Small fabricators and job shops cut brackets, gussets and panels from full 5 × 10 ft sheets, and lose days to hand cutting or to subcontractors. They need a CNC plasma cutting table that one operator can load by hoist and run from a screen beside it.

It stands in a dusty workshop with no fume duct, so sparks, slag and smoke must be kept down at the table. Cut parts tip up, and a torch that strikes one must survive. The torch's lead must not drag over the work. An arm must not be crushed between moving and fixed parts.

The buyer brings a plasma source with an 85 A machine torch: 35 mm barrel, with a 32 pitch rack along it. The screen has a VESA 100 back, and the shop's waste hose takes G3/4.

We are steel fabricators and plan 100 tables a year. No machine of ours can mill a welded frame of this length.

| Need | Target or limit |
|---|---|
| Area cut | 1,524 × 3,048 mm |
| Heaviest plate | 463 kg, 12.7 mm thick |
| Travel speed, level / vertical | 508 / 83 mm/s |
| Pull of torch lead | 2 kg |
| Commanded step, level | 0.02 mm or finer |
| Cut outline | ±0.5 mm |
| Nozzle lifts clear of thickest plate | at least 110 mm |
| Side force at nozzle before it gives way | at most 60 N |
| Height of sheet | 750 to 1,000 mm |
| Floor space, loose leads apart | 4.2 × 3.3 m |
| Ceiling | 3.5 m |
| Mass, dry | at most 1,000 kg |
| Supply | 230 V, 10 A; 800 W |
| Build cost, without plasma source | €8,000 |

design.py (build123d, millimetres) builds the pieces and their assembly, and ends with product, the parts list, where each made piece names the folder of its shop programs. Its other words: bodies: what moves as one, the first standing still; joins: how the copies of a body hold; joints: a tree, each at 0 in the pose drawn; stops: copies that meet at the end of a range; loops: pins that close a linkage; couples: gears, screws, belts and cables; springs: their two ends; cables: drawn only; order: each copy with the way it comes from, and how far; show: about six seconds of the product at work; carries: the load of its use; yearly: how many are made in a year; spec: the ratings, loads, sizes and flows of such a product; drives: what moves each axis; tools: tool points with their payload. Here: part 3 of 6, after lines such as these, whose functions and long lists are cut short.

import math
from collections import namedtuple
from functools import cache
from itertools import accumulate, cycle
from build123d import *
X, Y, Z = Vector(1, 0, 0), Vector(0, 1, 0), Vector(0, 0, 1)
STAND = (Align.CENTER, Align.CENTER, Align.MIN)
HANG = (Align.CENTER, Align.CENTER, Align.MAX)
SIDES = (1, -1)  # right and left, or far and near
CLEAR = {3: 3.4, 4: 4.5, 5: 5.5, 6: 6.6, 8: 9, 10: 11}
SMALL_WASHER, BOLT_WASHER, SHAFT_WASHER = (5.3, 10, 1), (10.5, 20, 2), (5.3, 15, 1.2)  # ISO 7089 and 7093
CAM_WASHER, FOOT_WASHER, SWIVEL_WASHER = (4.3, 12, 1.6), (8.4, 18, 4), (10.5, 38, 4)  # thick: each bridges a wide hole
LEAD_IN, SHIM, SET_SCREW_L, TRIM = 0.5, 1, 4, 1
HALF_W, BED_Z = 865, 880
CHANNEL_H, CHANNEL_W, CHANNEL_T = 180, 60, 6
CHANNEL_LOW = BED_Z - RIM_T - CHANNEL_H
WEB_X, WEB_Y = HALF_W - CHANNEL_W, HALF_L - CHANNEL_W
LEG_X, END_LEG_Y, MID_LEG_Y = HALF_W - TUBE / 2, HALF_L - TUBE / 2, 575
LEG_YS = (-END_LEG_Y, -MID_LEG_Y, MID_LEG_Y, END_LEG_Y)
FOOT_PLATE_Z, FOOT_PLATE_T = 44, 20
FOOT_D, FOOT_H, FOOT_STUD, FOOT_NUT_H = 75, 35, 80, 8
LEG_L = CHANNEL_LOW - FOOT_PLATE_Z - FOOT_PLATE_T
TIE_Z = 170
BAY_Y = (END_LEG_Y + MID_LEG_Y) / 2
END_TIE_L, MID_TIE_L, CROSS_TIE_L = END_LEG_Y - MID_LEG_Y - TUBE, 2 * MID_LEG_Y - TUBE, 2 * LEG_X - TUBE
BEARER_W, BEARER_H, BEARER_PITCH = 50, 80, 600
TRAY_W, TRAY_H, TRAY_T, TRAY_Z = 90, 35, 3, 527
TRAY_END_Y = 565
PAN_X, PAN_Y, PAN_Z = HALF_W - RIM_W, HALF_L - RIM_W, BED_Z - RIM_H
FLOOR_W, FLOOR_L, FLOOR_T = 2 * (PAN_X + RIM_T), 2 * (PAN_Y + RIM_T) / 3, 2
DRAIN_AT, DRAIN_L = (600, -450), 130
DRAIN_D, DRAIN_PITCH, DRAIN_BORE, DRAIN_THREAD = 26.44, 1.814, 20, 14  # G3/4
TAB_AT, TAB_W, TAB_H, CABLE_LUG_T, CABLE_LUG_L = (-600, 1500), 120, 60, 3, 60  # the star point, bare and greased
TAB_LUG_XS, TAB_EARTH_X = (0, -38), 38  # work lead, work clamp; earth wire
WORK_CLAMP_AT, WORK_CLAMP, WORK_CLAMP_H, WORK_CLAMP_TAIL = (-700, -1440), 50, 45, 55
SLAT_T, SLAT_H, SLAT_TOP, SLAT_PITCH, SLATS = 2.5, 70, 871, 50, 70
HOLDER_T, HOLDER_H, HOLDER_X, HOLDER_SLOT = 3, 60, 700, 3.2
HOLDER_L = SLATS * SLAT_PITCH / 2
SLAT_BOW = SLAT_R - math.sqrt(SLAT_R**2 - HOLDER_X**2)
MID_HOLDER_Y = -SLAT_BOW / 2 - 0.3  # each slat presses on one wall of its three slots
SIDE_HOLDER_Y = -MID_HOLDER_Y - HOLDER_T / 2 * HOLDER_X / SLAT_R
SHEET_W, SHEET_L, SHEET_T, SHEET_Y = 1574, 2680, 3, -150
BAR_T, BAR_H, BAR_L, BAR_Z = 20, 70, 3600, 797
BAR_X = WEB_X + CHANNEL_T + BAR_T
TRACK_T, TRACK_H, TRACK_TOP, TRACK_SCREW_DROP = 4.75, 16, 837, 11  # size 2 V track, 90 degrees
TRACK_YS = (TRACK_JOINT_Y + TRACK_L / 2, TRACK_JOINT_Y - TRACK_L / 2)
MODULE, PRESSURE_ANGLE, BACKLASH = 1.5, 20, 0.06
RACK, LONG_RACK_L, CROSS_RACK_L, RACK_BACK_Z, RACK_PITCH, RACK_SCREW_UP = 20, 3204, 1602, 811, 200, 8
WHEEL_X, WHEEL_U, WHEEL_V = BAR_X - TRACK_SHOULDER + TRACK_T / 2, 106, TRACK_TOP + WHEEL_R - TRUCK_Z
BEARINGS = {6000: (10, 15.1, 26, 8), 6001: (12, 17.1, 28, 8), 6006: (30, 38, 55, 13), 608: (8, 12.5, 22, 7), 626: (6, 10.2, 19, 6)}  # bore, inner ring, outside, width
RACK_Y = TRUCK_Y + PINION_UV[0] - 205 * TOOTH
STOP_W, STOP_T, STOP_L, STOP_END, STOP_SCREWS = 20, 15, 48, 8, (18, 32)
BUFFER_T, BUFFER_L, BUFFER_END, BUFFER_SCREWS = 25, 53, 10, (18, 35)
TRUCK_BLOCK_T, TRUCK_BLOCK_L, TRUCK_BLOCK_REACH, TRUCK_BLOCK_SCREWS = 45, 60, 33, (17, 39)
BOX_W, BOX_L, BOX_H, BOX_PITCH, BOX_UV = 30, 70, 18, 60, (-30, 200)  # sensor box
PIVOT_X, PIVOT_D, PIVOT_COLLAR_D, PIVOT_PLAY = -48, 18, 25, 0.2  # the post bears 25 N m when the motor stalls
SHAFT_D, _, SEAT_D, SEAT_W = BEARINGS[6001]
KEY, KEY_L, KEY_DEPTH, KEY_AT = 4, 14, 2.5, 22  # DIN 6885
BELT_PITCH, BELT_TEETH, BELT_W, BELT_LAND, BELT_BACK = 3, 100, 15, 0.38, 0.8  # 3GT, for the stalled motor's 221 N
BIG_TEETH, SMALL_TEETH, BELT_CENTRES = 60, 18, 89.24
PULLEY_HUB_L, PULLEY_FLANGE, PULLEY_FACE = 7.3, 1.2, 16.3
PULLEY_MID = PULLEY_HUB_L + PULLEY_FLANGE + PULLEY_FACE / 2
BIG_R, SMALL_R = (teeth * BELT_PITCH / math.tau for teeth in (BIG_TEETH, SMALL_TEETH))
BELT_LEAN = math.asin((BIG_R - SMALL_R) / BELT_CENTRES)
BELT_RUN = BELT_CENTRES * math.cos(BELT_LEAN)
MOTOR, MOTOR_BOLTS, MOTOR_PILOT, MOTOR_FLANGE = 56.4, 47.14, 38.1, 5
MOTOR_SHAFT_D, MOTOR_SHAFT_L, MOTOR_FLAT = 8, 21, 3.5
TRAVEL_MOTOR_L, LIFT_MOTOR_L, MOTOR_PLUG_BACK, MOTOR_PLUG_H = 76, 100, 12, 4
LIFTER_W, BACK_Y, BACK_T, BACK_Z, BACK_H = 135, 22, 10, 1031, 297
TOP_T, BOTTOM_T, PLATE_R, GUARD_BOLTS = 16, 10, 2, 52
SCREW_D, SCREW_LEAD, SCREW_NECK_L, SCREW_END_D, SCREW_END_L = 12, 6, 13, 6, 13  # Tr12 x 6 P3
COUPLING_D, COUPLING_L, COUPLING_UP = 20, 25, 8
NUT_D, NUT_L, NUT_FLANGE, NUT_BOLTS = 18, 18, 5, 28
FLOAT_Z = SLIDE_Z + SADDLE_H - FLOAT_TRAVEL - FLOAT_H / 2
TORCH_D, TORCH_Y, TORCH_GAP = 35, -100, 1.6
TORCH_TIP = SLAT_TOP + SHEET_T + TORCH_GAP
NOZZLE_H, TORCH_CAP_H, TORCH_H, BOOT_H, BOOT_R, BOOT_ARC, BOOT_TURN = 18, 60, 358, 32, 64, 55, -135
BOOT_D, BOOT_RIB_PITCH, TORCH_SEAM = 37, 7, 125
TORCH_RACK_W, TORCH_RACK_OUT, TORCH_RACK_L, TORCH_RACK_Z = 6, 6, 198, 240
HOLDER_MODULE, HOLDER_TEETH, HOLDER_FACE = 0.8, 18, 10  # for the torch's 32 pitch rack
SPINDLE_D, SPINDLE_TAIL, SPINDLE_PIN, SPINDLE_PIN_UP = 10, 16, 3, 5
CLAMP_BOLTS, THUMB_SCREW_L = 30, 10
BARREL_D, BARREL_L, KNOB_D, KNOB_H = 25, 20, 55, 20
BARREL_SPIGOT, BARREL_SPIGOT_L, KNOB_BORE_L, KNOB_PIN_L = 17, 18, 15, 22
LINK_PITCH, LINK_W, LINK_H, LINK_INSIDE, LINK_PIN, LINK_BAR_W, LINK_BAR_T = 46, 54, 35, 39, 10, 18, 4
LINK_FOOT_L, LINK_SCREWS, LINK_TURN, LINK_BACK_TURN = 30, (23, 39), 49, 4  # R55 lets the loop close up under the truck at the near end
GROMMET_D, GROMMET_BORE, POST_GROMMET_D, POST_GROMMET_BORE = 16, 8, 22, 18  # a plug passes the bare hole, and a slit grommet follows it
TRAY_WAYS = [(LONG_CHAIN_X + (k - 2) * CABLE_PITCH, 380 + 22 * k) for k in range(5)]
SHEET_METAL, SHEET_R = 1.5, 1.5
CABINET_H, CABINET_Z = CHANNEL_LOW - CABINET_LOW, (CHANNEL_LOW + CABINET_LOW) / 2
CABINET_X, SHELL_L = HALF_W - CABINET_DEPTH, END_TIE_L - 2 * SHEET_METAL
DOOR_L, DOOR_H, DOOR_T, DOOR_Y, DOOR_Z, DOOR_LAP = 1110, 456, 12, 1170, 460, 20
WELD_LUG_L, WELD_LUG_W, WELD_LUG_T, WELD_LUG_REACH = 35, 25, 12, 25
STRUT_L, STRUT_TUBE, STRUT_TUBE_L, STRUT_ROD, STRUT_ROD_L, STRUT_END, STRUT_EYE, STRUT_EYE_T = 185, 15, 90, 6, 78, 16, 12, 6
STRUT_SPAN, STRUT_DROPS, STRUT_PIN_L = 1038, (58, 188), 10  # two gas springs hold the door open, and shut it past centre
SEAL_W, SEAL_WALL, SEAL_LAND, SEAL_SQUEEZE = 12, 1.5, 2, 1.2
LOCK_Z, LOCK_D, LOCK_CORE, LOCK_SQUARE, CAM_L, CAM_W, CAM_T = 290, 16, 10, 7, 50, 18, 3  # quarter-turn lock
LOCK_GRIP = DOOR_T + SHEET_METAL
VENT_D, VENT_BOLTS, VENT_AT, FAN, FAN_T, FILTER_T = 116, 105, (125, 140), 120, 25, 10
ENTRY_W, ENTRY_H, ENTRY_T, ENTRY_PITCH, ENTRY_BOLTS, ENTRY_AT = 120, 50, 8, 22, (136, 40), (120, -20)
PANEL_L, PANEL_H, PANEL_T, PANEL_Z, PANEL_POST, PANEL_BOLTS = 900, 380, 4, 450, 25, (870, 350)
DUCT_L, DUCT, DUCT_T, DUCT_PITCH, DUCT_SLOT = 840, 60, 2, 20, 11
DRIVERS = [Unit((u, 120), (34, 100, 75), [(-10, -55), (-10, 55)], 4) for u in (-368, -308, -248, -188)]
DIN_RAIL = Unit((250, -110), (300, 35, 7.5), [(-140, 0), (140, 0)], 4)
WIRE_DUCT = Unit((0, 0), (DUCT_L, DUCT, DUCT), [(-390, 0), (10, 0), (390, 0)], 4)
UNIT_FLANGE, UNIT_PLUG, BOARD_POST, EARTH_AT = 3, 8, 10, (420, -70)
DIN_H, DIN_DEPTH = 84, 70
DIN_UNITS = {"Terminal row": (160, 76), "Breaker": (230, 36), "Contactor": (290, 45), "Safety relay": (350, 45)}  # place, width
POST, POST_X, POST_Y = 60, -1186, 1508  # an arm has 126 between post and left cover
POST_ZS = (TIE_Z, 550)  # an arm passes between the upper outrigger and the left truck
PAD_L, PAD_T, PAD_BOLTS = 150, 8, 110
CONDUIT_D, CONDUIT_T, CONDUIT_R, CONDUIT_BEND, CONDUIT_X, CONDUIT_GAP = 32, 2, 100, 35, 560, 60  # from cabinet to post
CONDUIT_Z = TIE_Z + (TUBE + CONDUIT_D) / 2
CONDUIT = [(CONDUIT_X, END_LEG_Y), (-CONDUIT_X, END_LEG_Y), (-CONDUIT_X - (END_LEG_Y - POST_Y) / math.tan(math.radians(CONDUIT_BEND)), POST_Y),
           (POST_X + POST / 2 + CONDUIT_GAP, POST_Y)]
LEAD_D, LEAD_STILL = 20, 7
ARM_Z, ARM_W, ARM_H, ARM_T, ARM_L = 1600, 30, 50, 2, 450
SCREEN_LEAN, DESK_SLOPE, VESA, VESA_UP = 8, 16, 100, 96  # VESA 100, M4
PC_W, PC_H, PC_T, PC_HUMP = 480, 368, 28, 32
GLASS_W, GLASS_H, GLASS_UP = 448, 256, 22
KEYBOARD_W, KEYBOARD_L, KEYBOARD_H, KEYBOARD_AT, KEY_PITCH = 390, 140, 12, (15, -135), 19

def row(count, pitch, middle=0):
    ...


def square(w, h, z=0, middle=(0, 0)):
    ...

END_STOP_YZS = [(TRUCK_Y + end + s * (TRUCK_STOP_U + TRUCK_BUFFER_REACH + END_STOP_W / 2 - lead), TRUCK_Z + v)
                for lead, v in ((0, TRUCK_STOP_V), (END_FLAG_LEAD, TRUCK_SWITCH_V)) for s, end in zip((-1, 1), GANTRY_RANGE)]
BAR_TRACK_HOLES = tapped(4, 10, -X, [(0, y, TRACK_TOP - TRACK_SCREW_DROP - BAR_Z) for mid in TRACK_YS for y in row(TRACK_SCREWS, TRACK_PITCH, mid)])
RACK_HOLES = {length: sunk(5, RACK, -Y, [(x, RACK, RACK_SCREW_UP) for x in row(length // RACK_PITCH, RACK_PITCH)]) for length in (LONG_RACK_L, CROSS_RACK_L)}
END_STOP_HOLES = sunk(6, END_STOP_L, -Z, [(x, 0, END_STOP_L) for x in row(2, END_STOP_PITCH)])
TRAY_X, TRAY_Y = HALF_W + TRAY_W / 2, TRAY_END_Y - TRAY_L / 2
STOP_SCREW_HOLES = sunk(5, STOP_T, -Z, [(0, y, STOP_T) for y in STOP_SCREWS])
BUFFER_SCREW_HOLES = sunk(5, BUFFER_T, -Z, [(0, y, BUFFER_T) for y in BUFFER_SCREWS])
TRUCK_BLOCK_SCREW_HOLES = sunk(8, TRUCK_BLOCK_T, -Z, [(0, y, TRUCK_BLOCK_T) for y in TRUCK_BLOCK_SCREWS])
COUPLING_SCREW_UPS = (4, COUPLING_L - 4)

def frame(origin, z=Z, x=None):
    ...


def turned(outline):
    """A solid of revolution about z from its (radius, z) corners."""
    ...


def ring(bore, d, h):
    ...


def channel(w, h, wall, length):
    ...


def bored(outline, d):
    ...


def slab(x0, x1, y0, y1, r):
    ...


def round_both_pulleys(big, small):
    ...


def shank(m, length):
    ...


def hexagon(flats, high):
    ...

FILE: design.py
def make_motor(length):
    """The flange's face lies on z = 0, the body below it, the plug at +y."""
    with BuildPart() as motor:
        with BuildSketch() as flange:
            Rectangle(MOTOR, MOTOR)
            chamfer(flange.vertices(), 3)
        extrude(amount=-length)
        with BuildSketch(Plane.XY.offset(-MOTOR_FLANGE)):
            with GridLocations(MOTOR_BOLTS + 10, MOTOR_BOLTS + 10, 2, 2):
                RectangleRounded(20, 20, 5)
        extrude(amount=-length, mode=Mode.SUBTRACT)
        Cylinder(MOTOR_PILOT / 2, 1.6, align=STAND)
        Hole(MOTOR_SHAFT_D / 2 + 0.05, 20)
        with GridLocations(MOTOR_BOLTS, MOTOR_BOLTS, 2, 2):
            Hole(2.6)
        with Locations(frame((0, MOTOR / 2, MOTOR_PLUG_BACK - length), Y, X)):
            Box(10, 10, MOTOR_PLUG_H, align=STAND)  # keyed, four poles
        with BuildSketch(*[Plane.XY.offset(z) for z in (-2 * MOTOR_FLANGE, 2 * MOTOR_PLUG_BACK - MOTOR_FLANGE - length)]):
            Rectangle(MOTOR + 1, MOTOR + 1)
            Rectangle(MOTOR - 1, MOTOR - 1, mode=Mode.SUBTRACT)
        extrude(amount=0.6, mode=Mode.SUBTRACT)  # seams of its end caps
    return motor.part


def make_motor_shaft():
    with BuildPart() as shaft:
        add(bored([(MOTOR_SHAFT_D / 2, -19.9), (MOTOR_SHAFT_D / 2, MOTOR_SHAFT_L - LEAD_IN), (MOTOR_SHAFT_D / 2 - LEAD_IN, MOTOR_SHAFT_L)], 0))
        with Locations((MOTOR_FLAT, 0, MOTOR_SHAFT_L)):
            Box(MOTOR_SHAFT_D, MOTOR_SHAFT_D, 16, align=(Align.MIN, Align.CENTER, Align.MAX), mode=Mode.SUBTRACT)
    return shaft.part


def pulley(teeth, hub, bore, first_groove, flanges):
    r, teeth_z = teeth * BELT_PITCH / math.tau - BELT_LAND, PULLEY_HUB_L + PULLEY_FLANGE
    with BuildPart() as wheel:
        with BuildSketch(Plane.XY.offset(teeth_z)):
            Circle(r)
            with PolarLocations(r, teeth, first_groove):
                Polygon((0.3, 1.25), (-1.28, 0.7), (-1.28, -0.7), (0.3, -1.25), align=None, mode=Mode.SUBTRACT)
        extrude(amount=PULLEY_FACE)
        with Locations([(0, 0, z) for z in (PULLEY_HUB_L, teeth_z + PULLEY_FACE)[:flanges]]):
            Cylinder(r + 2.2, PULLEY_FLANGE, align=STAND)
        Cylinder(hub / 2, PULLEY_HUB_L, align=STAND)
        Hole(bore / 2)
    return wheel.part


def make_big_pulley():
    with BuildPart() as wheel:
        add(pulley(BIG_TEETH, 33, SHAFT_D + 0.03, -math.degrees(BELT_LEAN), 2))
        Box(SHAFT_D / 2 + 1.8, KEY, 3 * PULLEY_MID, align=(Align.MIN, Align.CENTER, Align.MIN), mode=Mode.SUBTRACT)
    return wheel.part


def make_small_pulley():
    end = PULLEY_MID + PULLEY_FACE / 2
    with BuildPart() as wheel:
        add(pulley(SMALL_TEETH, 16, MOTOR_SHAFT_D + 0.02, math.degrees(BELT_LEAN - BELT_RUN / SMALL_R) - 90, 1))
        add(turned([(SMALL_R - 2, end), (SMALL_R, end - 1), (SMALL_R, end)]), mode=Mode.SUBTRACT)  # leads the belt on
        with Locations([frame((0, 0, PULLEY_HUB_L / 2), out) for out in (X, Y)]):
            Cylinder(1.5, 10, align=STAND, mode=Mode.SUBTRACT)
    return wheel.part


def belt_point(s, out):
    """The point s along the belt, clockwise from where it leaves the big pulley, and out from its pitch line."""
    normal = math.pi / 2 - BELT_LEAN
    wrap = 2 * normal * SMALL_R
    if s < BELT_RUN:
        x, r, a, on = 0, BIG_R, normal, s
    elif s < BELT_RUN + wrap:
        x, r, a, on = BELT_CENTRES, SMALL_R, normal - (s - BELT_RUN) / SMALL_R, 0
    elif s < 2 * BELT_RUN + wrap:
        x, r, a, on = BELT_CENTRES, SMALL_R, -normal, s - BELT_RUN - wrap
    else:
        x, r, a, on = 0, BIG_R, -normal - (s - 2 * BELT_RUN - wrap) / BIG_R, 0
    return x + (r + out) * math.cos(a) + on * math.sin(a), (r + out) * math.sin(a) - on * math.cos(a)


def make_belt():
    tooth = [(-1.05, 0), (-0.55, 1.15), (0.55, 1.15), (1.05, 0)]
    with BuildPart() as belt:
        with BuildSketch():
            add(round_both_pulleys(BIG_R + BELT_BACK, SMALL_R + BELT_BACK))
            Polygon(*[belt_point(k * BELT_PITCH + s, -BELT_LAND - deep) for k in range(BELT_TEETH) for s, deep in tooth][::-1], align=None, mode=Mode.SUBTRACT)
        extrude(amount=BELT_W / 2, both=True)
    return belt.part


SCREW_L = BACK_H + TOP_T - BEARINGS[608][3]


def make_lead_screw():
    (foot_d, _, _, foot_l), neck_d, top = BEARINGS[626], BEARINGS[608][0], SCREW_L + SCREW_NECK_L
    foot_d += 0.006  # m5, against a shoulder
    return bored([(foot_d / 2 - LEAD_IN, -foot_l), (foot_d / 2, LEAD_IN - foot_l), (foot_d / 2, 0), (SCREW_D / 2 - 1.5, 0), (SCREW_D / 2, 1.5), (SCREW_D / 2, SCREW_L),
                  (neck_d / 2, SCREW_L), (neck_d / 2, top), (SCREW_END_D / 2, top), (SCREW_END_D / 2, top + SCREW_END_L)], 0)


def make_lead_nut():
    with BuildPart() as piece:
        with BuildSketch():
            SlotOverall(NUT_BOLTS + 10, NUT_D + 2)
        extrude(amount=NUT_FLANGE)
        Cylinder(NUT_D / 2, NUT_L, align=HANG)
        Hole(SCREW_D / 2 + 0.1)
        with Locations([(x, 0) for x in row(2, NUT_BOLTS)]):
            Hole(CLEAR[4] / 2)
    return piece.part


def make_coupling():
    r, mid = COUPLING_D / 2, COUPLING_L / 2
    with BuildPart() as coupling:
        add(turned([(SCREW_END_D / 2, 0), (r, 0), (r, COUPLING_L), (MOTOR_SHAFT_D / 2, COUPLING_L), (MOTOR_SHAFT_D / 2, mid), (SCREW_END_D / 2, mid)]))
        with Locations([(0, 0, z) for z in row(2, 8, mid - 0.5)]):
            add(ring(COUPLING_D - 6, COUPLING_D, 1), mode=Mode.SUBTRACT)  # the gaps beside its jaws and spider
        with Locations([frame((6.5, 3, z), Y) for z in COUPLING_SCREW_UPS]):
            Cylinder(2.2, r, align=STAND, mode=Mode.SUBTRACT)  # seats of its clamp screws
    return coupling.part


def make_knob():
    with BuildPart() as knob:
        with BuildSketch(Plane.XY.offset(KNOB_H / 2)) as grip:
            Circle(KNOB_D / 2)
            with PolarLocations(KNOB_D / 2 + 7, 8):
                Circle(9, mode=Mode.SUBTRACT)
            fillet(grip.vertices(), 3)
        extrude(amount=KNOB_H / 2)
        chamfer(knob.edges().group_by(Axis.Z)[-1], 1.5)
        Cone(10, 15, KNOB_H / 2, align=STAND)
        Cylinder(SPINDLE_D / 2, KNOB_BORE_L, align=STAND, mode=Mode.SUBTRACT)
        with Locations(frame((0, 0, SPINDLE_PIN_UP), X)):
            Hole(SPINDLE_PIN / 2)
    return knob.part


def make_thumb_screw():
    with BuildPart() as screw:
        with BuildSketch():
            Circle(10)
            with PolarLocations(10.4, 24):
                Circle(0.9, mode=Mode.SUBTRACT)
        extrude(amount=4)
        add(turned(shank(5, THUMB_SCREW_L) + [(2.5, 0), (0, 0)]))
    return screw.part


def make_torch_nozzle():
    return bored([(3, 0), (9, 9), (10, NOZZLE_H)], 1.5)


def make_torch_cap():
    return bored([(11, NOZZLE_H), (13.5, NOZZLE_H + 8), (13.5, TORCH_CAP_H)], 0)


def make_torch():
    """With the rack that machine torches are sold with."""
    r, pitch, flank = TORCH_D / 2, math.pi * HOLDER_MODULE, HOLDER_MODULE * math.tan(math.radians(PRESSURE_ANGLE))
    root, mouth, deep = pitch / 4 - 1.25 * flank, pitch / 4 + flank, 2.25 * HOLDER_MODULE
    gaps = row(int(TORCH_RACK_L / pitch / 2) * 2 + 3, pitch, TORCH_RACK_Z + math.remainder(FLOAT_Z - TORCH_TIP - TORCH_RACK_Z, pitch))
    with BuildPart() as torch:
        add(bored([(r - 1, TORCH_CAP_H), (r, TORCH_CAP_H + 1), (r, TORCH_SEAM - LEAD_IN), (r - LEAD_IN, TORCH_SEAM), (r, TORCH_SEAM + LEAD_IN), (r, TORCH_H)], 0))
        with Locations((0, -r, TORCH_RACK_Z)):
            Box(TORCH_RACK_W, 2 * TORCH_RACK_OUT, TORCH_RACK_L)
        with BuildSketch(Plane.YZ):
            with Locations([(-r - TORCH_RACK_OUT, z) for z in gaps]):
                Polygon((0, -mouth), (deep, -root), (deep, root), (0, mouth), align=None)
        extrude(amount=TORCH_RACK_W, both=True, mode=Mode.SUBTRACT)
    return torch.part


def make_torch_boot():
    top = TORCH_H + BOOT_H
    with BuildPart() as boot:
        add(bored([(BOOT_D / 2, TORCH_H), (BOOT_D / 2, top - 2), (BOOT_D / 2 - 2, top)], 0))
        with Locations([(0, 0, z) for z in row(3, BOOT_RIB_PITCH, TORCH_H + BOOT_H / 2 - 1)]):
            add(ring(BOOT_D - 2, BOOT_D + 1, 1.5), mode=Mode.SUBTRACT)
        with BuildSketch(Plane.XY.offset(top)):
            Circle(LEAD_D / 2 + 4)
        revolve(axis=Axis((BOOT_R, 0, top), Y), revolution_arc=BOOT_ARC)
        with Locations([Pos(BOOT_R, 0, top) * Rot(0, a, 0) * Pos(-BOOT_R, 0) for a in row(6, BOOT_ARC / 6, BOOT_ARC / 2)]):
            Cylinder(LEAD_D / 2 + 5, 3)  # ribs of the strain relief
    return boot.part


def link_sides():
    """Both side plates of a chain link: pins at x = 0, their eyes a pitch further on."""
    cheek = (LINK_W - LINK_INSIDE) / 4
    with BuildPart() as sides:
        with BuildSketch(Plane.XZ.offset(LINK_INSIDE / 2)):
            with Locations((LINK_PITCH / 2, 0)):
                SlotCenterToCenter(LINK_PITCH, LINK_H)
            with Locations((LINK_PITCH, 0)):
                Circle(LINK_PIN / 2 + 0.15, mode=Mode.SUBTRACT)
        extrude(amount=2 * cheek)
        for x, start in ((0, cheek - 0.1), (LINK_PITCH, 0)):
            with BuildSketch(Plane.XZ.offset(LINK_INSIDE / 2 + start)):
                with Locations((x, 0)):
                    Circle(LINK_H / 2 + 0.4)
                    Rectangle(23, 2 * LINK_H)
            extrude(amount=cheek + 0.1, mode=Mode.SUBTRACT)
        with BuildSketch(Plane.XZ.offset(LINK_INSIDE / 2)):
            Circle(LINK_PIN / 2)
        extrude(amount=2 * cheek - 0.5)
        mirror(about=Plane.XZ)
    return sides.part


@cache
def make_chain_link():
    with BuildPart() as link:
        add(link_sides())
        with Locations([(LINK_PITCH / 2, 0, z) for z in row(2, LINK_H - LINK_BAR_T)]):
            Box(LINK_BAR_W, LINK_INSIDE, LINK_BAR_T)
    return link.part


def make_fixed_chain_end():
    """Carries the eyes for the first link."""
    with BuildPart() as end:
        add(link_sides())
        split(bisect_by=Plane.YZ.offset(LINK_PITCH - LINK_FOOT_L))
        with Locations((LINK_PITCH - LINK_FOOT_L / 2, 0, -LINK_H / 2)):
            Box(LINK_FOOT_L, LINK_INSIDE - 1, LINK_BAR_T, align=STAND)
        with Locations((LINK_PITCH / 2, 0, -LINK_H / 2)):
            Box(10, LINK_W, LINK_BAR_T, align=STAND)
        with Locations([(x, 0) for x in LINK_SCREWS]):
            Hole(CLEAR[4] / 2)
    return end.part


def make_moving_chain_end():
    """Its tapered cheeks carry the pins for the last link."""
    cheek, floor = (LINK_W - LINK_INSIDE) / 4, -LINK_H / 2
    with BuildPart() as end:
        with BuildSketch(Plane.XZ.offset(LINK_INSIDE / 2)):
            Circle(LINK_H / 2)
            Polygon((0, floor), (LINK_PITCH, floor), (LINK_PITCH, floor + LINK_BAR_T), (0, LINK_PIN), align=None)
        extrude(amount=cheek - 0.1)
        with BuildSketch(Plane.XZ.offset(LINK_INSIDE / 2)):
            Circle(LINK_PIN / 2)
        extrude(amount=2 * cheek - 0.5)
        mirror(about=Plane.XZ)
        with Locations((LINK_PITCH - LINK_FOOT_L / 2, 0, floor)):
            Box(LINK_FOOT_L, LINK_INSIDE, LINK_BAR_T, align=STAND)
        with Locations([(x, 0) for x in LINK_SCREWS]):
            Hole(CLEAR[4] / 2)
    return end.part


def make_grommet(wall, d=GROMMET_D, bore=GROMMET_BORE):
    """Pushed in along z until its tapered lip springs out behind the wall."""
    neck = d / 2
    return bored([(neck + 1.5, -2), (neck + 1.5, 0), (neck, 0), (neck, wall), (neck + 0.7, wall), (neck - 0.5, wall + 3)], bore)


def make_conduit_bush():
    grip = CONDUIT_D / 2 - CONDUIT_T + 0.3
    return bored([(CONDUIT_D / 2 - LEAD_IN, -3), (CONDUIT_D / 2 - LEAD_IN, 0), (grip, 0), (grip, 10), (grip - 1, 12)], CONDUIT_D - 4 * CONDUIT_T)


def make_door_seal():
    high, w, h = DOOR_T - SHEET_METAL + SEAL_SQUEEZE, DOOR_L - 2 * (DOOR_LAP - SEAL_LAND), DOOR_H - 2 * (DOOR_LAP - SEAL_LAND)
    with BuildPart() as seal:
        for out, inset, mode in ((SEAL_W, 0, Mode.ADD), (SEAL_W - SEAL_WALL, SEAL_WALL, Mode.SUBTRACT)):
            with BuildSketch(Plane.XY.offset(inset)):
                RectangleRounded(w + 2 * out, h + 2 * out, 10 + out)
                RectangleRounded(w, h, 10, mode=Mode.SUBTRACT)
            extrude(amount=high - 2 * inset, mode=mode)
    return seal.part


def make_door_lock():
    r, core = LOCK_D / 2, LOCK_CORE / 2 + 0.05
    return turned([(core, 0.1 - LOCK_GRIP), (r, 0.1 - LOCK_GRIP), (r, 0), (r + 3, 0), (r + 2, 2), (core + 1, 2), (core + 1, -2), (core, -2)])


def make_lock_core():
    core = LOCK_CORE / 2
    with BuildPart() as piece:
        add(bored([(core, -LOCK_GRIP), (core, -2), (core + 1, -2), (core + 1, 2)], 0))
        with Locations((0, 0, -LOCK_GRIP)):
            Box(LOCK_SQUARE, LOCK_SQUARE, CAM_T - LEAD_IN, align=HANG)
            Cylinder(2, 14, mode=Mode.SUBTRACT)
        Box(8, 1.5, 8, mode=Mode.SUBTRACT)  # keyway
    return piece.part


def make_lock_cam():
    with BuildPart() as cam:
        extrude(slab(-CAM_W / 2, CAM_L, -CAM_W / 2, CAM_W / 2, 6), -CAM_T)
        chamfer(cam.edges().group_by(Axis.Z)[-1], 1.5)
        Box(LOCK_SQUARE + 0.1, LOCK_SQUARE + 0.1, 3 * CAM_T, mode=Mode.SUBTRACT)
    return cam.part


def make_work_clamp():
    """Its lead leaves toward -y."""
    with BuildPart() as clamp:
        extrude(slab(-WORK_CLAMP / 2, WORK_CLAMP / 2, -WORK_CLAMP / 2, WORK_CLAMP / 2, 6), WORK_CLAMP_H)
        with Locations((0, 0, WORK_CLAMP_H)):
            Cylinder(14, 8, align=STAND)
            Box(44, 10, 22, align=STAND)  # switches its magnet
        with Locations(frame((0, 0, WORK_CLAMP_H / 2), -Y)):
            Cylinder(8, WORK_CLAMP_TAIL, align=STAND)
    return clamp.part


def make_work_lead_lug():
    with BuildPart() as lug:
        extrude(slab(-11, 11, -36, 12, 5), CABLE_LUG_T)
        Hole(BOLT_WASHER[0] / 2)
        with Locations(frame((0, -CABLE_LUG_L, 7), Y)):
            Cylinder(6.5, 30, align=STAND)
    return lug.part


def make_sheet():
    with BuildPart() as sheet:
        Box(SHEET_W, SHEET_L, SHEET_T, align=STAND)
    return sheet.part


def strut_half(outline):
    """Half of a gas spring: its eye at the origin with the pin along x, the rest along z."""
    with BuildPart() as half:
        with BuildSketch(Plane.YZ):
            Circle(STRUT_EYE / 2)
            Rectangle(STRUT_EYE - 3, STRUT_END, align=(Align.CENTER, Align.MIN))
            Circle(STRUT_ROD / 2 + 0.05, mode=Mode.SUBTRACT)
        extrude(amount=STRUT_EYE_T / 2, both=True)
        add(turned([(r, STRUT_END + z) for r, z in outline]))
    return half.part


def make_gas_spring_tube():
    r, rod, guide = STRUT_TUBE / 2, STRUT_ROD / 2 + 0.05, STRUT_L - 2 * STRUT_END - STRUT_ROD_L
    return strut_half([(0, 0), (r - 2, 0), (r, 2), (r, STRUT_TUBE_L), (rod, STRUT_TUBE_L), (rod, guide), (r - 1, guide), (r - 1, 5), (0, 5)])


def make_gas_spring_rod():
    r, piston = STRUT_ROD / 2, STRUT_TUBE / 2 - 1.05
    return strut_half([(0, 0), (r, 0), (r, STRUT_ROD_L), (piston, STRUT_ROD_L), (piston, STRUT_ROD_L + 8), (0, STRUT_ROD_L + 8)])


def make_arm_grommet():
    """Lines the open end of the console arm."""
    w, h = ARM_W - 2 * ARM_T, ARM_H - 2 * ARM_T
    with BuildPart() as grommet:
        extrude(slab(-ARM_W / 2, ARM_W / 2, -ARM_H / 2, ARM_H / 2, 2 * ARM_T), -3)
        extrude(slab(-w / 2 - 0.3, w / 2 + 0.3, -h / 2 - 0.3, h / 2 + 0.3, ARM_T), 12)
        Box(w - 4, h - 4, ARM_H, mode=Mode.SUBTRACT)
    return grommet.part


def flanged_case(unit):
    w, h, deep = unit.size
    with BuildPart() as case:
        Box(w, h + 20, UNIT_FLANGE, align=STAND)
        Box(w, h, deep, align=STAND)
        with Locations(unit.holes):
            Hole(CLEAR[unit.screw] / 2)
    return case.part


def make_stepper_driver():
    w, h, deep = DRIVERS[0].size
    with BuildPart() as driver:
        add(flanged_case(DRIVERS[0]))
        with Locations([(-w / 2, 0, z) for z in row(8, 8, deep / 2 + 2)]):
            Box(16, h, 5, mode=Mode.SUBTRACT)  # cooling fins
        with Locations((8, -(h + UNIT_PLUG) / 2, deep / 2)):
            Box(14, UNIT_PLUG, deep - 16)  # keyed plugs
    return driver.part


def make_controller(unit):
    w, h, deep = unit.size
    with BuildPart() as controller:
        add(flanged_case(unit))
        with Locations((0, -(h + UNIT_PLUG) / 2, deep / 2 + 1)):
            Box(w - 22, UNIT_PLUG, deep - 8)  # keyed plugs
        with Locations([(x, h / 4, deep) for x in row(min(8, w // 12), 8)]):
            Box(3, h / 3, 3, mode=Mode.SUBTRACT)
    return controller.part


def make_supply(unit):
    w, h, deep = unit.size
    with BuildPart() as supply:
        Box(w, h, deep, align=STAND)
        with Locations((w / 2, 0, 22)):
            Box(34, h, deep, align=STAND, mode=Mode.SUBTRACT)  # step of the covered terminals
        with Locations([(x, y, deep) for x in row(9, w / 14, -10) for y in row(2, h / 2.4)]):
            Box(3, h / 3, 3, mode=Mode.SUBTRACT)
        with Locations(unit.holes):
            Cylinder(unit.screw / 2, 6, align=STAND, mode=Mode.SUBTRACT)
    return supply.part


def make_din_rail():
    length, w, h = DIN_RAIL.size  # EN 60715, 35 x 7.5
    half = [(13.5, 0), (13.5, h - 1), (w / 2, h - 1), (w / 2, h), (12.5, h), (12.5, 1)]
    with BuildPart() as rail:
        with BuildSketch(Plane.YZ):
            Polygon(*half, *[(-y, z) for y, z in half[::-1]], align=None)
        extrude(amount=length / 2, both=True)
        with Locations(DIN_RAIL.holes):
            Hole(CLEAR[4] / 2)
    return rail.part


def make_din_unit(name):
    width, (_, w, h) = DIN_UNITS[name][1], DIN_RAIL.size
    half = [(w / 2, h), (w / 2, h - 1), (w / 2 - 1, h - 1), (w / 2 - 1, 3), (DIN_H / 2, 3), (DIN_H / 2, DIN_DEPTH - 14), (22.5, DIN_DEPTH - 14), (22.5, DIN_DEPTH)]
    with BuildPart() as unit:
        with BuildSketch(Plane.YZ):
            Polygon(*half, *[(-y, z) for y, z in half[::-1]], align=None)
        extrude(amount=width / 2, both=True)
        with Locations([(x, y, DIN_DEPTH - 14) for x in row(width // 10, 9) for y in row(2, DIN_H - 18)]):
            Hole(2.5, 4)  # screws of its terminals
    return unit.part


def make_wire_duct():
    with BuildPart() as duct:
        with Locations(Plane.YZ):
            add(channel(DUCT, DUCT, DUCT_T, DUCT_L))
        with Locations([(x, 0, 6) for x in row(DUCT_L // DUCT_PITCH - 1, DUCT_PITCH)]):
            Box(DUCT_SLOT, DUCT, DUCT, align=STAND, mode=Mode.SUBTRACT)
        with Locations(WIRE_DUCT.holes):
            Hole(CLEAR[4] / 2)
    return duct.part


def make_duct_cover():
    return channel(DUCT + 2 * DUCT_T, 5, DUCT_T, DUCT_L)


def make_board_post():
    with BuildPart() as post:
        add(hexagon(5.5, BOARD_POST))
        Cylinder(1.5, 6, align=HANG)
        with Locations((0, 0, BOARD_POST)):
            Hole(1.5, 7)
    return post.part


def make_fan():
    with BuildPart() as fan:
        with BuildSketch():
            RectangleRounded(FAN, FAN, 6)
            Circle(VENT_D / 2, mode=Mode.SUBTRACT)
            Circle(21)
            with GridLocations(VENT_BOLTS, VENT_BOLTS, 2, 2):
                Circle(2, mode=Mode.SUBTRACT)
        extrude(amount=FAN_T)
        with PolarLocations(39, 4, 45):
            Box(42, 4, 3, align=STAND)
        with Locations((0, 0, 14)):
            with PolarLocations(36, 7):
                Box(38, 24, 1.2, rotation=(35, 0, 0))
    return fan.part


def make_filter():
    with BuildPart() as grille:
        extrude(slab(-FAN / 2, FAN / 2, -FAN / 2, FAN / 2, 6), FILTER_T)
        with GridLocations(46, 8, 2, 11):
            Box(42, 5, 3 * FILTER_T, mode=Mode.SUBTRACT)
        with GridLocations(VENT_BOLTS, VENT_BOLTS, 2, 2):
            Hole(CLEAR[4] / 2)
    return grille.part


def make_cable_entry():
    with BuildPart() as plate:
        with BuildSketch():
            RectangleRounded(ENTRY_W + 30, ENTRY_H + 12, 5)
            with GridLocations(ENTRY_PITCH, ENTRY_PITCH, 5, 2):
                Circle(4.2, mode=Mode.SUBTRACT)
            with GridLocations(*ENTRY_BOLTS, 2, 2):
                Circle(2, mode=Mode.SUBTRACT)
        extrude(amount=ENTRY_T)
    return plate.part


def make_main_switch_knob():
    with BuildPart() as knob:
        extrude(slab(-24, 24, -24, 24, 4), 6)
        Cylinder(16, 12, align=STAND)
        Box(9, 36, 26, align=STAND)
        Cylinder(11, 12, align=HANG)
    return knob.part


def contact_box(w, length, deep):
    """Hangs behind a panel on its operator's M22 thread."""
    with BuildPart() as box:
        extrude(slab(-w / 2, w / 2, -length / 2, length / 2, 5), -deep)
        Hole(11, 14)
    return box.part


def make_stop_button():
    with BuildPart() as button:
        add(bored([(11, -13), (11, 0), (15, 0), (15, 8), (11, 8), (11, 13), (30, 13), (30, 28)], 0))
        fillet(button.edges().sort_by(Axis.Z)[-1], 11)
    return button.part


def make_reset_button():
    return bored([(8, -30), (8, 0), (12, 0), (12, 5), (9, 5), (8, 10)], 0)


def make_pc():
    """The VESA face lies on z = 0."""
    with BuildPart() as pc:
        with BuildSketch():
            RectangleRounded(PC_W / 2, PC_H / 2 - 20, 20)
        with BuildSketch(Plane.XY.offset(PC_HUMP)):
            RectangleRounded(PC_W - 80, PC_H - 80, 20)
        loft()
        with BuildSketch(Plane.XY.offset(PC_HUMP)):
            RectangleRounded(PC_W, PC_H, 12)
        extrude(amount=PC_T)
        with Locations((0, GLASS_UP, PC_HUMP + PC_T)):
            Box(GLASS_W + 3, GLASS_H + 3, 2, align=HANG, mode=Mode.SUBTRACT)
        with Locations((0, 40 - PC_H / 2, PC_HUMP + PC_T)):
            Box(PC_W, 2, 2, align=HANG, mode=Mode.SUBTRACT)  # seam over the speaker bar
        with GridLocations(VESA, VESA, 2, 2):
            Cylinder(2, 10, align=STAND, mode=Mode.SUBTRACT)
    return pc.part


def make_screen():
    with BuildPart() as screen:
        with Locations((0, GLASS_UP, PC_HUMP + PC_T - 2)):
            Box(GLASS_W, GLASS_H, 1, align=STAND)
    return screen.part

def make_keyboard():
    with BuildPart() as keyboard:
        extrude(slab(-KEYBOARD_W / 2, KEYBOARD_W / 2, -KEYBOARD_L / 2, KEYBOARD_L / 2, 10), KEYBOARD_H)
        with Locations([(x, y, KEYBOARD_H) for x in row(14, KEY_PITCH, -50) for y in row(6, KEY_PITCH)]):
            Box(KEY_PITCH - 3, KEY_PITCH - 3, 3, align=STAND)
        with Locations((138, 0, KEYBOARD_H)):
            Box(84, 100, 1, mode=Mode.SUBTRACT)  # touch pad
    return keyboard.part


def make_plug(d, length):
    """The cable enters at z = 0."""
    return bored([(d / 4, 0), (d / 3, length / 3), (d / 2, length / 2), (d / 2, length - 10), (d / 3, length - 10), (d / 3, length)], 0)


# Catalogue units: door hinge, earth terminal, drain valve and lead clip

WELD_ON_HINGE_L = 80  # length
WELD_ON_HINGE_D = 14  # barrel diameter
WELD_ON_HINGE_PIN = 8  # pin diameter
WELD_ON_HINGE_LIFT = 29  # height that the door lifts to come off
WELD_ON_HINGE_RING = 1  # thickness of the brass ring between the halves
WELD_ON_HINGE_NIPPLE = 0  # 1 if the upper half has a grease nipple M6, else 0


def weld_on_hinge_helper(side):
    """Half a barrel with its rounded end; side -1 is the lower half."""
    long = (WELD_ON_HINGE_L - WELD_ON_HINGE_RING) / 2
    with BuildPart() as half:
        with Locations(Location((0, side * (WELD_ON_HINGE_L - long) / 2, WELD_ON_HINGE_D / 2), (90, 0, 0))):
            Cylinder(WELD_ON_HINGE_D / 2, long)
        fillet(half.edges().filter_by(GeomType.CIRCLE).sort_by(lambda e: side * e.center().Y)[-1], WELD_ON_HINGE_D * 0.36)
    return half.part


def make_weld_on_hinge_lower_half():
    with BuildPart() as half:
        add(weld_on_hinge_helper(-1))
        with Locations(Location((0, (WELD_ON_HINGE_LIFT - WELD_ON_HINGE_RING) / 2, WELD_ON_HINGE_D / 2), (90, 0, 0))):
            Cylinder(WELD_ON_HINGE_PIN / 2, WELD_ON_HINGE_LIFT + WELD_ON_HINGE_RING)
        chamfer(half.edges().filter_by(GeomType.CIRCLE).sort_by(Axis.Y)[-1], WELD_ON_HINGE_PIN * 0.15)
    return half.part


def make_weld_on_hinge_upper_half():
    with BuildPart() as half:
        add(weld_on_hinge_helper(1))
        with Locations(Location((0, WELD_ON_HINGE_LIFT / 2, WELD_ON_HINGE_D / 2), (90, 0, 0))):
            Cylinder(WELD_ON_HINGE_PIN / 2 + 0.1, WELD_ON_HINGE_LIFT + 2, mode=Mode.SUBTRACT)
        if WELD_ON_HINGE_NIPPLE:
            with Locations((0, WELD_ON_HINGE_L / 4, WELD_ON_HINGE_D - 0.5)):
                Cylinder(3.8, 3.5, align=(Align.CENTER, Align.CENTER, Align.MIN))
                Cylinder(2.2, 8, align=(Align.CENTER, Align.CENTER, Align.MIN))
                with Locations((0, 0, 7)):
                    Cylinder(3.2, 2.5, align=(Align.CENTER, Align.CENTER, Align.MIN))
                Cylinder(1, 20, mode=Mode.SUBTRACT)  # the grease's way to the pin
    return half.part


def make_weld_on_hinge_ring():
    with BuildPart() as ring:
        with Locations(Location((0, 0, WELD_ON_HINGE_D / 2), (90, 0, 0))):
            Cylinder(WELD_ON_HINGE_D / 2, WELD_ON_HINGE_RING - 0.04)
            Cylinder(WELD_ON_HINGE_PIN / 2 + 0.1, WELD_ON_HINGE_RING, mode=Mode.SUBTRACT)
    return ring.part


RING_TERMINAL_BARE_HOLE = 5.3  # hole in the palm
RING_TERMINAL_BARE_B = 9.5  # palm width
RING_TERMINAL_BARE_T = 1.7  # palm thickness
RING_TERMINAL_BARE_L = 23  # length overall
RING_TERMINAL_BARE_TUBE = 5.5  # tube diameter
RING_TERMINAL_BARE_INNER = 3.8  # tube bore
RING_TERMINAL_BARE_BARREL = 8  # tube length for the crimp


def make_ring_terminal_bare_lug():
    end = RING_TERMINAL_BARE_L - RING_TERMINAL_BARE_B / 2
    with BuildPart() as lug:
        with BuildSketch():
            Circle(RING_TERMINAL_BARE_B / 2)
            with Locations((RING_TERMINAL_BARE_B / 4, 0)):
                Rectangle(RING_TERMINAL_BARE_B / 2 + 0.2, RING_TERMINAL_BARE_B)
            Circle(RING_TERMINAL_BARE_HOLE / 2, mode=Mode.SUBTRACT)
        extrude(amount=RING_TERMINAL_BARE_T)
        with BuildSketch(Plane.YZ.offset(RING_TERMINAL_BARE_B / 2)):  # the flat palm opens into the tube
            with Locations((0, RING_TERMINAL_BARE_T / 2)):
                RectangleRounded(RING_TERMINAL_BARE_B, RING_TERMINAL_BARE_T, 0.2 * RING_TERMINAL_BARE_T)
        with BuildSketch(Plane.YZ.offset(end - RING_TERMINAL_BARE_BARREL)):
            with Locations((0, RING_TERMINAL_BARE_TUBE / 2)):
                RectangleRounded(RING_TERMINAL_BARE_TUBE, RING_TERMINAL_BARE_TUBE, RING_TERMINAL_BARE_TUBE / 2 - 0.02)  # as good as round
        loft()
        with BuildSketch(Plane.YZ.offset(end - RING_TERMINAL_BARE_BARREL)):
            with Locations((0, RING_TERMINAL_BARE_TUBE / 2)):
                Circle(RING_TERMINAL_BARE_TUBE / 2)
        extrude(amount=RING_TERMINAL_BARE_BARREL)
        with BuildSketch(Plane.YZ.offset(end)):
            with Locations((0, RING_TERMINAL_BARE_TUBE / 2)):
                Circle(RING_TERMINAL_BARE_INNER / 2)
        extrude(amount=-RING_TERMINAL_BARE_BARREL, mode=Mode.SUBTRACT)
        with Locations((end - RING_TERMINAL_BARE_BARREL + 1.3, 0, RING_TERMINAL_BARE_TUBE)):
            Cylinder(0.8, RING_TERMINAL_BARE_TUBE, mode=Mode.SUBTRACT)  # to see that the wire is home
    return lug.part


BALL_VALVE_D = 26.441  # thread, major diameter
BALL_VALVE_BORE = 20  # bore
BALL_VALVE_L = 62  # length, end to end
BALL_VALVE_DEEP = 14  # depth of the female thread
BALL_VALVE_AF = 32  # hexagon, across flats
BALL_VALVE_BALL = 28.0  # ball diameter
BALL_VALVE_STEM = 8  # stem diameter
BALL_VALVE_H = 48  # from the pipe's axis to the handle's top
BALL_VALVE_REACH = 92  # from the stem's axis to the lever's end


def make_ball_valve_body():
    with BuildPart() as body:
        with Locations(Rotation(0, 90, 0)):
            Cylinder(BALL_VALVE_BALL / 2 + 2.5, BALL_VALVE_L - 2 * BALL_VALVE_DEEP - 1)
        chamfer(body.edges().filter_by(GeomType.CIRCLE), 1.5)
        for side in (-1, 1):
            with BuildSketch(Plane.YZ.offset(side * BALL_VALVE_L / 2)):
                RegularPolygon(BALL_VALVE_AF / 2, 6, major_radius=False)
            extrude(amount=-side * (BALL_VALVE_DEEP + 1))
        Cylinder(BALL_VALVE_STEM / 2 + 3.5, 0.66 * BALL_VALVE_H, align=(Align.CENTER, Align.CENTER, Align.MIN))  # the stem's neck
        with Locations(Rotation(0, 90, 0)):
            Cylinder(BALL_VALVE_BORE / 2, BALL_VALVE_L, mode=Mode.SUBTRACT)
        with Locations(*[Location((side * (BALL_VALVE_L - BALL_VALVE_DEEP) / 2, 0, 0), (0, 90, 0)) for side in (-1, 1)]):
            Cylinder(BALL_VALVE_D / 2, BALL_VALVE_DEEP, mode=Mode.SUBTRACT)
        Sphere(BALL_VALVE_BALL / 2 + 0.15, mode=Mode.SUBTRACT)
        Cylinder(BALL_VALVE_STEM / 2 + 0.1, BALL_VALVE_H, align=(Align.CENTER, Align.CENTER, Align.MIN), mode=Mode.SUBTRACT)
    return body.part


def make_ball_valve_handle():
    low, thick, wide = 0.66 * BALL_VALVE_H + 0.3, 0.05 * BALL_VALVE_H + 0.5, 1.6 * BALL_VALVE_STEM + 3
    with BuildPart() as handle:
        Sphere(BALL_VALVE_BALL / 2)
        Cylinder(BALL_VALVE_STEM / 2, low + 2 * thick + 2, align=(Align.CENTER, Align.CENTER, Align.MIN))
        with Locations(Rotation(0, 90, 0)):
            Cylinder(BALL_VALVE_BORE / 2, BALL_VALVE_L, mode=Mode.SUBTRACT)
        with BuildSketch(Plane.XZ):  # the lever from the side: a cranked strip
            with BuildLine():
                lever = Polyline((-wide / 2, low + thick / 2), (wide * 0.7, low + thick / 2), (wide * 0.7 + 0.3 * BALL_VALVE_H, BALL_VALVE_H - thick), (BALL_VALVE_REACH - 1, BALL_VALVE_H - thick))
            trace(lever, thick)
        extrude(amount=wide / 2, both=True)
        with BuildSketch(Plane.YZ.offset(wide * 0.7 + 0.36 * BALL_VALVE_H)):  # the plastic sleeve
            with Locations((0, BALL_VALVE_H - thick)):
                RectangleRounded(wide + 3, 2 * thick, 0.9 * thick)
        extrude(amount=BALL_VALVE_REACH - wide * 0.7 - 0.36 * BALL_VALVE_H)
        with BuildSketch(Plane.XY.offset(low + thick)):  # the nut
            RegularPolygon(0.8 * BALL_VALVE_STEM, 6, major_radius=False)
        extrude(amount=0.55 * BALL_VALVE_STEM)
    return handle.part


P_CLIP_D = 20  # diameter of the cable, pipe or hose that it holds
P_CLIP_W = 15  # width of the steel band
P_CLIP_T = 1  # thickness of the band
P_CLIP_LINER = 1.8  # thickness of the rubber under the band
P_CLIP_BEND = 1.5  # inner radius of the upper leg's bend
P_CLIP_HOLE = 6.4  # screw hole
P_CLIP_HX = 17.5  # from the bundle's axis to the screw
P_CLIP_END = 25.0  # from the bundle's axis to the legs' end
P_CLIP_RUN = 8.33  # straight rubber on the lower leg
P_CLIP_ARC = 298  # how far the rubber goes round the loop
P_CLIP_WIDE = 17.4  # width over the rubber


def make_p_clip_band():
    r, b = P_CLIP_D / 2 + P_CLIP_LINER + P_CLIP_T / 2, P_CLIP_BEND + P_CLIP_T / 2  # to the middle of the band: the loop, the upper leg's bend
    zl, zu = r + P_CLIP_T / 2, 1.5 * P_CLIP_T + 0.2
    fall = math.asin((zl - zu - b) / (r + b))
    xb = (r + b) * math.cos(fall)
    deg = math.degrees(fall)
    with BuildPart() as band:
        with BuildLine(Plane.XZ) as path:
            Line((P_CLIP_END, P_CLIP_T / 2), (0, P_CLIP_T / 2))
            CenterArc((0, zl), r, -90, -270 - deg)
            CenterArc((xb, zu + b), b, 180 - deg, 90 + deg)
            Line((xb, zu), (P_CLIP_END, zu))
        with BuildSketch(Plane(origin=(P_CLIP_END, 0, P_CLIP_T / 2), x_dir=(0, 1, 0), z_dir=(-1, 0, 0))):
            Rectangle(P_CLIP_W, P_CLIP_T)
        sweep(path=path.line)
        with Locations((P_CLIP_HX, 0)):
            Cylinder(P_CLIP_HOLE / 2, 10, mode=Mode.SUBTRACT)
        fillet(band.edges().filter_by(Axis.Z).group_by(Axis.X)[-1], 0.4 * P_CLIP_W)  # the legs' rounded ends
    return band.part


def make_p_clip_liner():
    r = P_CLIP_D / 2 + P_CLIP_LINER  # the band's inside
    zl = r + P_CLIP_T
    with BuildPart() as liner:
        with BuildSketch(Plane.YZ) as channel:  # a channel that grips the band's edges
            with Locations((0, (P_CLIP_T + P_CLIP_LINER - 0.8) / 2)):
                Rectangle(P_CLIP_WIDE, P_CLIP_T + P_CLIP_LINER + 0.8)
            with Locations((0, P_CLIP_T / 2)):
                Rectangle(P_CLIP_W + 0.1, P_CLIP_T + 0.1, mode=Mode.SUBTRACT)
            with Locations((0, -0.5)):
                Rectangle(P_CLIP_W - 4, 1.2, mode=Mode.SUBTRACT)
        extrude(amount=P_CLIP_RUN)
        revolve(channel.sketch, axis=Axis((0, 0, zl), (0, 1, 0)), revolution_arc=P_CLIP_ARC)
        split(bisect_by=Plane.XY)  # the screw presses the lips flat on the face below
    return liner.part


# Where every copy stands

AT, BODY = {}, {}


def place(name, spots, body="frame"):
    """Adds copies of a piece to a body, and gives their names."""
    spots = [spots] if isinstance(spots, Location) else list(spots)
    names = [f"{name}-{len(AT.get(name, [])) + k + 1}" for k in range(len(spots))]
    AT[name] = AT.get(name, []) + spots
    BODY[body] = BODY.get(body, []) + names
    return names


def placed(name, piece):
    return [spot * piece for spot in AT[name]]


def heads(base, holes, above=0):
    """The places of the screws that go into holes."""
    return [base * frame(h.at - h.along * above, -h.along) for h in holes]


def up(z):
    return Pos(0, 0, z)


def way(base, direction=Z):
    return (base * Pos(direction)).position - base.position


def xyz(point):
    return [round(v, 4) for v in Vector(point)]


def spot_of(copy):
    name, number = copy.rsplit("-", 1)
    return AT[name][int(number) - 1]


def put(copies, direction=Z, travel=150, **more):
    return [{"put": copies, "from": xyz(direction), "travel": travel, **more}]


def singly(copies, direction=None, travel=150):
    return [step for copy in copies for step in put([copy], direction or way(spot_of(copy)), travel)]


def driven(copies, travel=40, sense=1):
    """Steps for copies that come along their own axes: one step a direction."""
    steps = {}
    for copy in copies:
        steps.setdefault(tuple(xyz(way(spot_of(copy)) * sense)), []).append(copy)
    return [step for direction, names in steps.items() for step in put(names, direction, travel)]


def aside(name, steps):
    return [{"group": name, "steps": steps}]


JOINS, JOINTS, STOPS, COUPLES, SPRINGS, LOOPS = [], [], [], [], [], []


def join(how, copies, others):
    """Joins each copy to its fellow among the others, or all to one."""
    for k, copy in enumerate(copies):
        other = others[k * len(others) // len(copies)]
        JOINS.append([other, copy, how] if how == "weld" else [copy, other, how])


def joint(name, kind, on, at, axis, **more):
    JOINTS.append({"name": name, "type": kind, "on": on, "moves": name, "at": xyz(at), "axis": xyz(axis), **more})


def stop(name, at, *between):
    STOPS.append({"joint": name, "at": at, "between": list(between)})


def bearing(name, spot, housing, shaft):
    return place(f"{name} outer ring", spot, housing) + place(f"{name} inner ring", spot, shaft)


def bolted(spots, grip):
    """M10 bolts with a washer at each end and an all-metal lock nut."""
    backs = [spot * frame((0, 0, -grip), -Z) for spot in spots]
    lift = up(BOLT_WASHER[2])
    return singly(place("Bolt washer", spots) + place("Through bolt", [spot * lift for spot in spots]) + place("Bolt washer", backs) + place("Bolt nut", [back * lift for back in backs]))


STOP_KINDS = {"Stop block": ("Bumper", "Block screw", STOP_SCREW_HOLES, STOP_T / 2),
              "Buffer block": ("Buffer", "Buffer screw", BUFFER_SCREW_HOLES, BUFFER_T / 2),
              "Truck block": ("Truck buffer", "Truck block screw", TRUCK_BLOCK_SCREW_HOLES, TRUCK_BLOCK_REACH)}


def stop_block(kind, spot, facing, body, direction=None):
    """A block with its screws and its rubber, on the +x or -x side."""
    rubber, screw, holes, high = STOP_KINDS[kind]
    block, screws = place(kind, spot, body), place(screw, heads(spot, holes), body)
    bumper = place(rubber, spot * frame((facing * STOP_W / 2, 0, high), X * facing), body)
    return bumper[0], aside(block[0].lower(), put(block) + driven(bumper)) + put([f"@{block[0].lower()}"], direction or way(spot)) + driven(screws, 60)


def earth_screw(spot, body="frame"):
    """A ring terminal on a welded lug whose face is kept bare."""
    return singly(place("Earth ring", spot * HALF_TURNS[1], body) + place("Small washer", spot * up(RING_TERMINAL_BARE_T), body)
                  + place("Bracket screw", spot * up(RING_TERMINAL_BARE_T + SMALL_WASHER[2]), body), travel=30)


def tether_eye(spot):
    return singly(place("Tether eye", spot, "float") + place("Bracket screw", spot * up(RING_TERMINAL_BARE_T), "float"), travel=30)


def pivot_post(drive, plate_t):
    """Stands on its pilot, and is screwed from behind the plate."""
    pivot = drive.base * Pos(PIVOT_X, 0)
    behind = pivot * frame((0, 0, -plate_t), -Z)
    return singly(place("Pivot post", pivot, drive.body) + place("Pivot foot washer", behind, drive.body) + place("Pivot foot screw", behind * up(FOOT_WASHER[2]), drive.body), travel=40)


def home_switch(face, wall, body, kind="Proximity switch"):
    """A switch whose lock nut stands wall behind its sensing face."""
    return driven(place(kind, face, body)) + driven(place("Lock nut", face * up(wall), body))


def sensor_box(kind, spot, body):
    return driven(place(kind, spot, body)) + driven(place("Box screw", [spot * Pos(0, y, BOX_H) for y in row(2, BOX_PITCH)], body))


HALF_TURNS, QUARTER_TURNS = [Rot(0, 0, 0), Rot(0, 0, 180)], [Rot(0, 0, 90), Rot(0, 0, 270)]
TRAY = frame((TRAY_X, TRAY_Y, TRAY_Z), Y, -X)


def lay_frame():
    height = CHANNEL_LOW + CHANNEL_H / 2
    sides = place("Side beam", [turn * frame((WEB_X, 0, height), Y, Z) for turn in HALF_TURNS])
    ends = place("End beam", [turn * frame((WEB_Y, 0, height), Y, Z) for turn in QUARTER_TURNS])
    bearers = place("Bearer", [frame((0, y, PAN_Z - FLOOR_T - BEARER_H / 2), X, Y) for y in row(5, BEARER_PITCH)])
    feet = [Pos(s * LEG_X, y) for s in SIDES for y in LEG_YS]
    legs = place("Leg", [foot * up(CHANNEL_LOW - LEG_L / 2) for foot in feet])
    plates = place("Foot plate", [foot * up(FOOT_PLATE_Z) for foot in feet])
    end_ties = place("End tie", [frame((s * LEG_X, e * BAY_Y, TIE_Z), Y, X) for s, e in ((1, -1), (1, 1), (-1, -1))])
    seats = place("Post seat", [frame((-HALF_W, POST_Y, z), -X, Y) for z in POST_ZS])
    post_ties = place("End tie", [frame((-LEG_X, BAY_Y, z), Y, X) for z in POST_ZS])
    middle_ties = place("Middle tie", [frame((s * LEG_X, 0, TIE_Z), Y, X) for s in SIDES])
    cross_ties = place("Cross tie", [frame((0, y, TIE_Z), X, Y) for y in LEG_YS])
    bars = place("Right rail bar", Pos(BAR_X, 0, BAR_Z)) + place("Left rail bar", Pos(-BAR_X, 0, BAR_Z))
    tray, tray_end = place("Chain tray", TRAY), place("Tray end", frame((TRAY_X, TRAY_END_Y, TRAY_Z + TRAY_H / 2), X + Y, X - Y))
    conduit = place("Conduit", up(CONDUIT_Z))
    join("weld", [cross_ties[-1], post_ties[0]], conduit)
    for side in sides:
        join("weld", ends + bearers, [side])
    for k in (0, 1):
        join("weld", end_ties + post_ties + middle_ties, [legs[i + k] for i in (0, 2, 4, 6, 6, 1, 5)])
        join("weld", cross_ties, legs[4 * k:4 * k + 4])
    for copies, others in ((legs, sides), (bars, sides), (plates, legs), (seats, post_ties), (legs[:3] + tray_end, tray)):
        join("weld", copies, others)
    return (put(sides) + put(ends + bearers, Z, 200) + put(legs, -Z) + put(post_ties[1:], -X) + put(end_ties + middle_ties, -Z)
            + aside("far ties", singly(post_ties[:1] + cross_ties[-1:] + conduit, Z)) + put(["@far ties"], -Z, 200)
            + put(cross_ties[:-1] + plates, -Z) + put(bars[:1] + tray, X) + put(bars[1:] + seats, -X) + put(tray_end, X))


def lay_feet():
    feet = [plate * up(-FOOT_PLATE_Z) for plate in AT["Foot plate"]]
    bushes = place("Conduit bush", [frame((*CONDUIT[k], CONDUIT_Z), X * s) for k, s in ((0, -1), (-1, 1))])
    join("press", bushes, ["Conduit-1"])
    return (driven(bushes, 20, -1) + aside("feet", put(place("Levelling foot", feet)) + put(place("Foot nut", [foot * up(FOOT_PLATE_Z - FOOT_NUT_H) for foot in feet])))
            + put(["@feet"], -Z, 80) + put(place("Grommet", [Pos(x, y, TRAY_Z) for x, y in TRAY_WAYS]), -Z))


def lay_rails():
    steps = []
    for s, track in zip(SIDES, ("V track", "Flat track")):
        rack = frame((s * BAR_X, RACK_Y, RACK_BACK_Z), -Z, Y * s)
        steps += singly(place(track, [frame((s * WHEEL_X, y, TRACK_TOP), Z, X * s) for y in TRACK_YS]) + place("Long rack", rack), X * s)
        steps += driven(place("Track screw", [frame((s * (WHEEL_X + TRACK_T / 2), h.at.Y, BAR_Z + h.at.Z), X * s) for h in BAR_TRACK_HOLES])
                        + place("Rack screw", heads(rack, RACK_HOLES[LONG_RACK_L])))
    return steps


def lay_end_stops():
    spots = [frame((s * BAR_X, y, z), X * s, Y) for y, z in END_STOP_YZS for s in SIDES]
    return driven(place("End stop", spots), 60) + driven(place("End stop screw", [head for spot in spots for head in heads(spot, END_STOP_HOLES)]), 70)


def lay_pan():
    sides = place("Side rim", [turn * frame((PAN_X, 0, BED_Z), Y, X) for turn in HALF_TURNS])
    ends = place("End rim", [turn * frame((PAN_Y, 0, BED_Z), Y, X) for turn in QUARTER_TURNS])
    near, *others = [Pos(0, y, PAN_Z - FLOOR_T) for y in row(3, FLOOR_L)]
    floors = place("Drain floor", near) + place("Pan floor", others)
    drain = near * Pos(*DRAIN_AT, -DRAIN_L)
    tab = frame((*TAB_AT, PAN_Z - FLOOR_T - TAB_H / 2), -Y, X)
    fittings = place("Drain nipple", drain) + place("Work tab", tab)
    lugs = [tab * Pos(x, 0, PAD_T) for x in TAB_LUG_XS]
    halves = [place("Slat holder", [frame((x, y + (SIDE_HOLDER_Y if x else MID_HOLDER_Y), PAN_Z), X, Y) for x in row(3, HOLDER_X)]) for y in row(2, HOLDER_L)]
    slats = place("Slat", [Pos(0, y, SLAT_TOP - SLAT_H) for y in row(SLATS, SLAT_PITCH, -SLAT_BOW / 2)])
    for side in sides:
        join("weld", ends + floors, [side])
    for copies, others in ((floors[::2], floors[1:2]), (ends, floors[::-2]), (fittings, floors[::2]), (halves[0] + halves[1], floors[::2]), (halves[0] + halves[1], floors[1:2])):
        join("weld", copies, others)
    join("rests", sides + ends, ["Side beam-1", "Side beam-2", "End beam-1", "End beam-2"])
    for pair in zip(*halves):
        join("rests", slats, pair)
    valve = drain * frame((0, 0, DRAIN_THREAD - BALL_VALVE_L / 2), X, -Z)
    joint("drain lever", "hinge", "frame", valve.position, X, range=[0, 90], holds_by=["Drain valve-1", "Drain lever-1"])
    return (aside("pan", put(sides) + put(ends) + put(floors[::2], -Z) + put(floors[1:2] + fittings, -Z) + put(halves[0]) + put(halves[1]))
            + put(["@pan"], Z, 300) + put(place("Drain valve", valve) + place("Drain lever", valve * QUARTER_TURNS[1], "drain lever"), -Z, 30) + put(slats)
            + driven(place("Work lead lug", lugs)) + bolted([lug * up(CABLE_LUG_T) for lug in lugs], PAD_T + CABLE_LUG_T)
            + earth_screw(tab * Location((TAB_EARTH_X, 0, PAD_T), 90)))


NEAR_END, FAR_END = (frame((CABINET_X, y, CABINET_Z), -Y, X) for y in (BAY_Y - SHELL_L / 2, BAY_Y + END_TIE_L / 2))
PANEL = frame((CABINET_X + SHEET_METAL + PANEL_POST + PANEL_T, DOOR_Y, PANEL_Z), X, Y)


def lay_cabinet():
    shell = place("Cabinet shell", frame((CABINET_X, BAY_Y, CABINET_Z), Z, -Y))
    ends = place("Near cabinet end", NEAR_END) + place("Far cabinet end", FAR_END)
    front = place("Cabinet front", frame((HALF_W - SHEET_METAL, BAY_Y, CABINET_Z), X, Y))
    posts = [PANEL * Pos(p) for p in square(*PANEL_BOLTS, -PANEL_T - PANEL_POST)]
    anchors = place("Spring post", [FRONT_LUGS[0] * up(z) for z in (0, STRUT_SPAN + WELD_LUG_T)])
    join("weld", ends + front + anchors + ["End tie-2", "Side beam-1"], shell)
    join("weld", ends + anchors, front)
    join("weld", ends, ["Leg-3", "Leg-4"])
    return (aside("cabinet", put(shell) + put(ends + anchors, X, 320) + put(front, X)) + put(["@cabinet"], -X, 320) + put(place("Plate spacer", posts), X, 320)
            + driven(place("Plate screw", [post * frame((0, 0, -SHEET_METAL), -Z) for post in posts])))
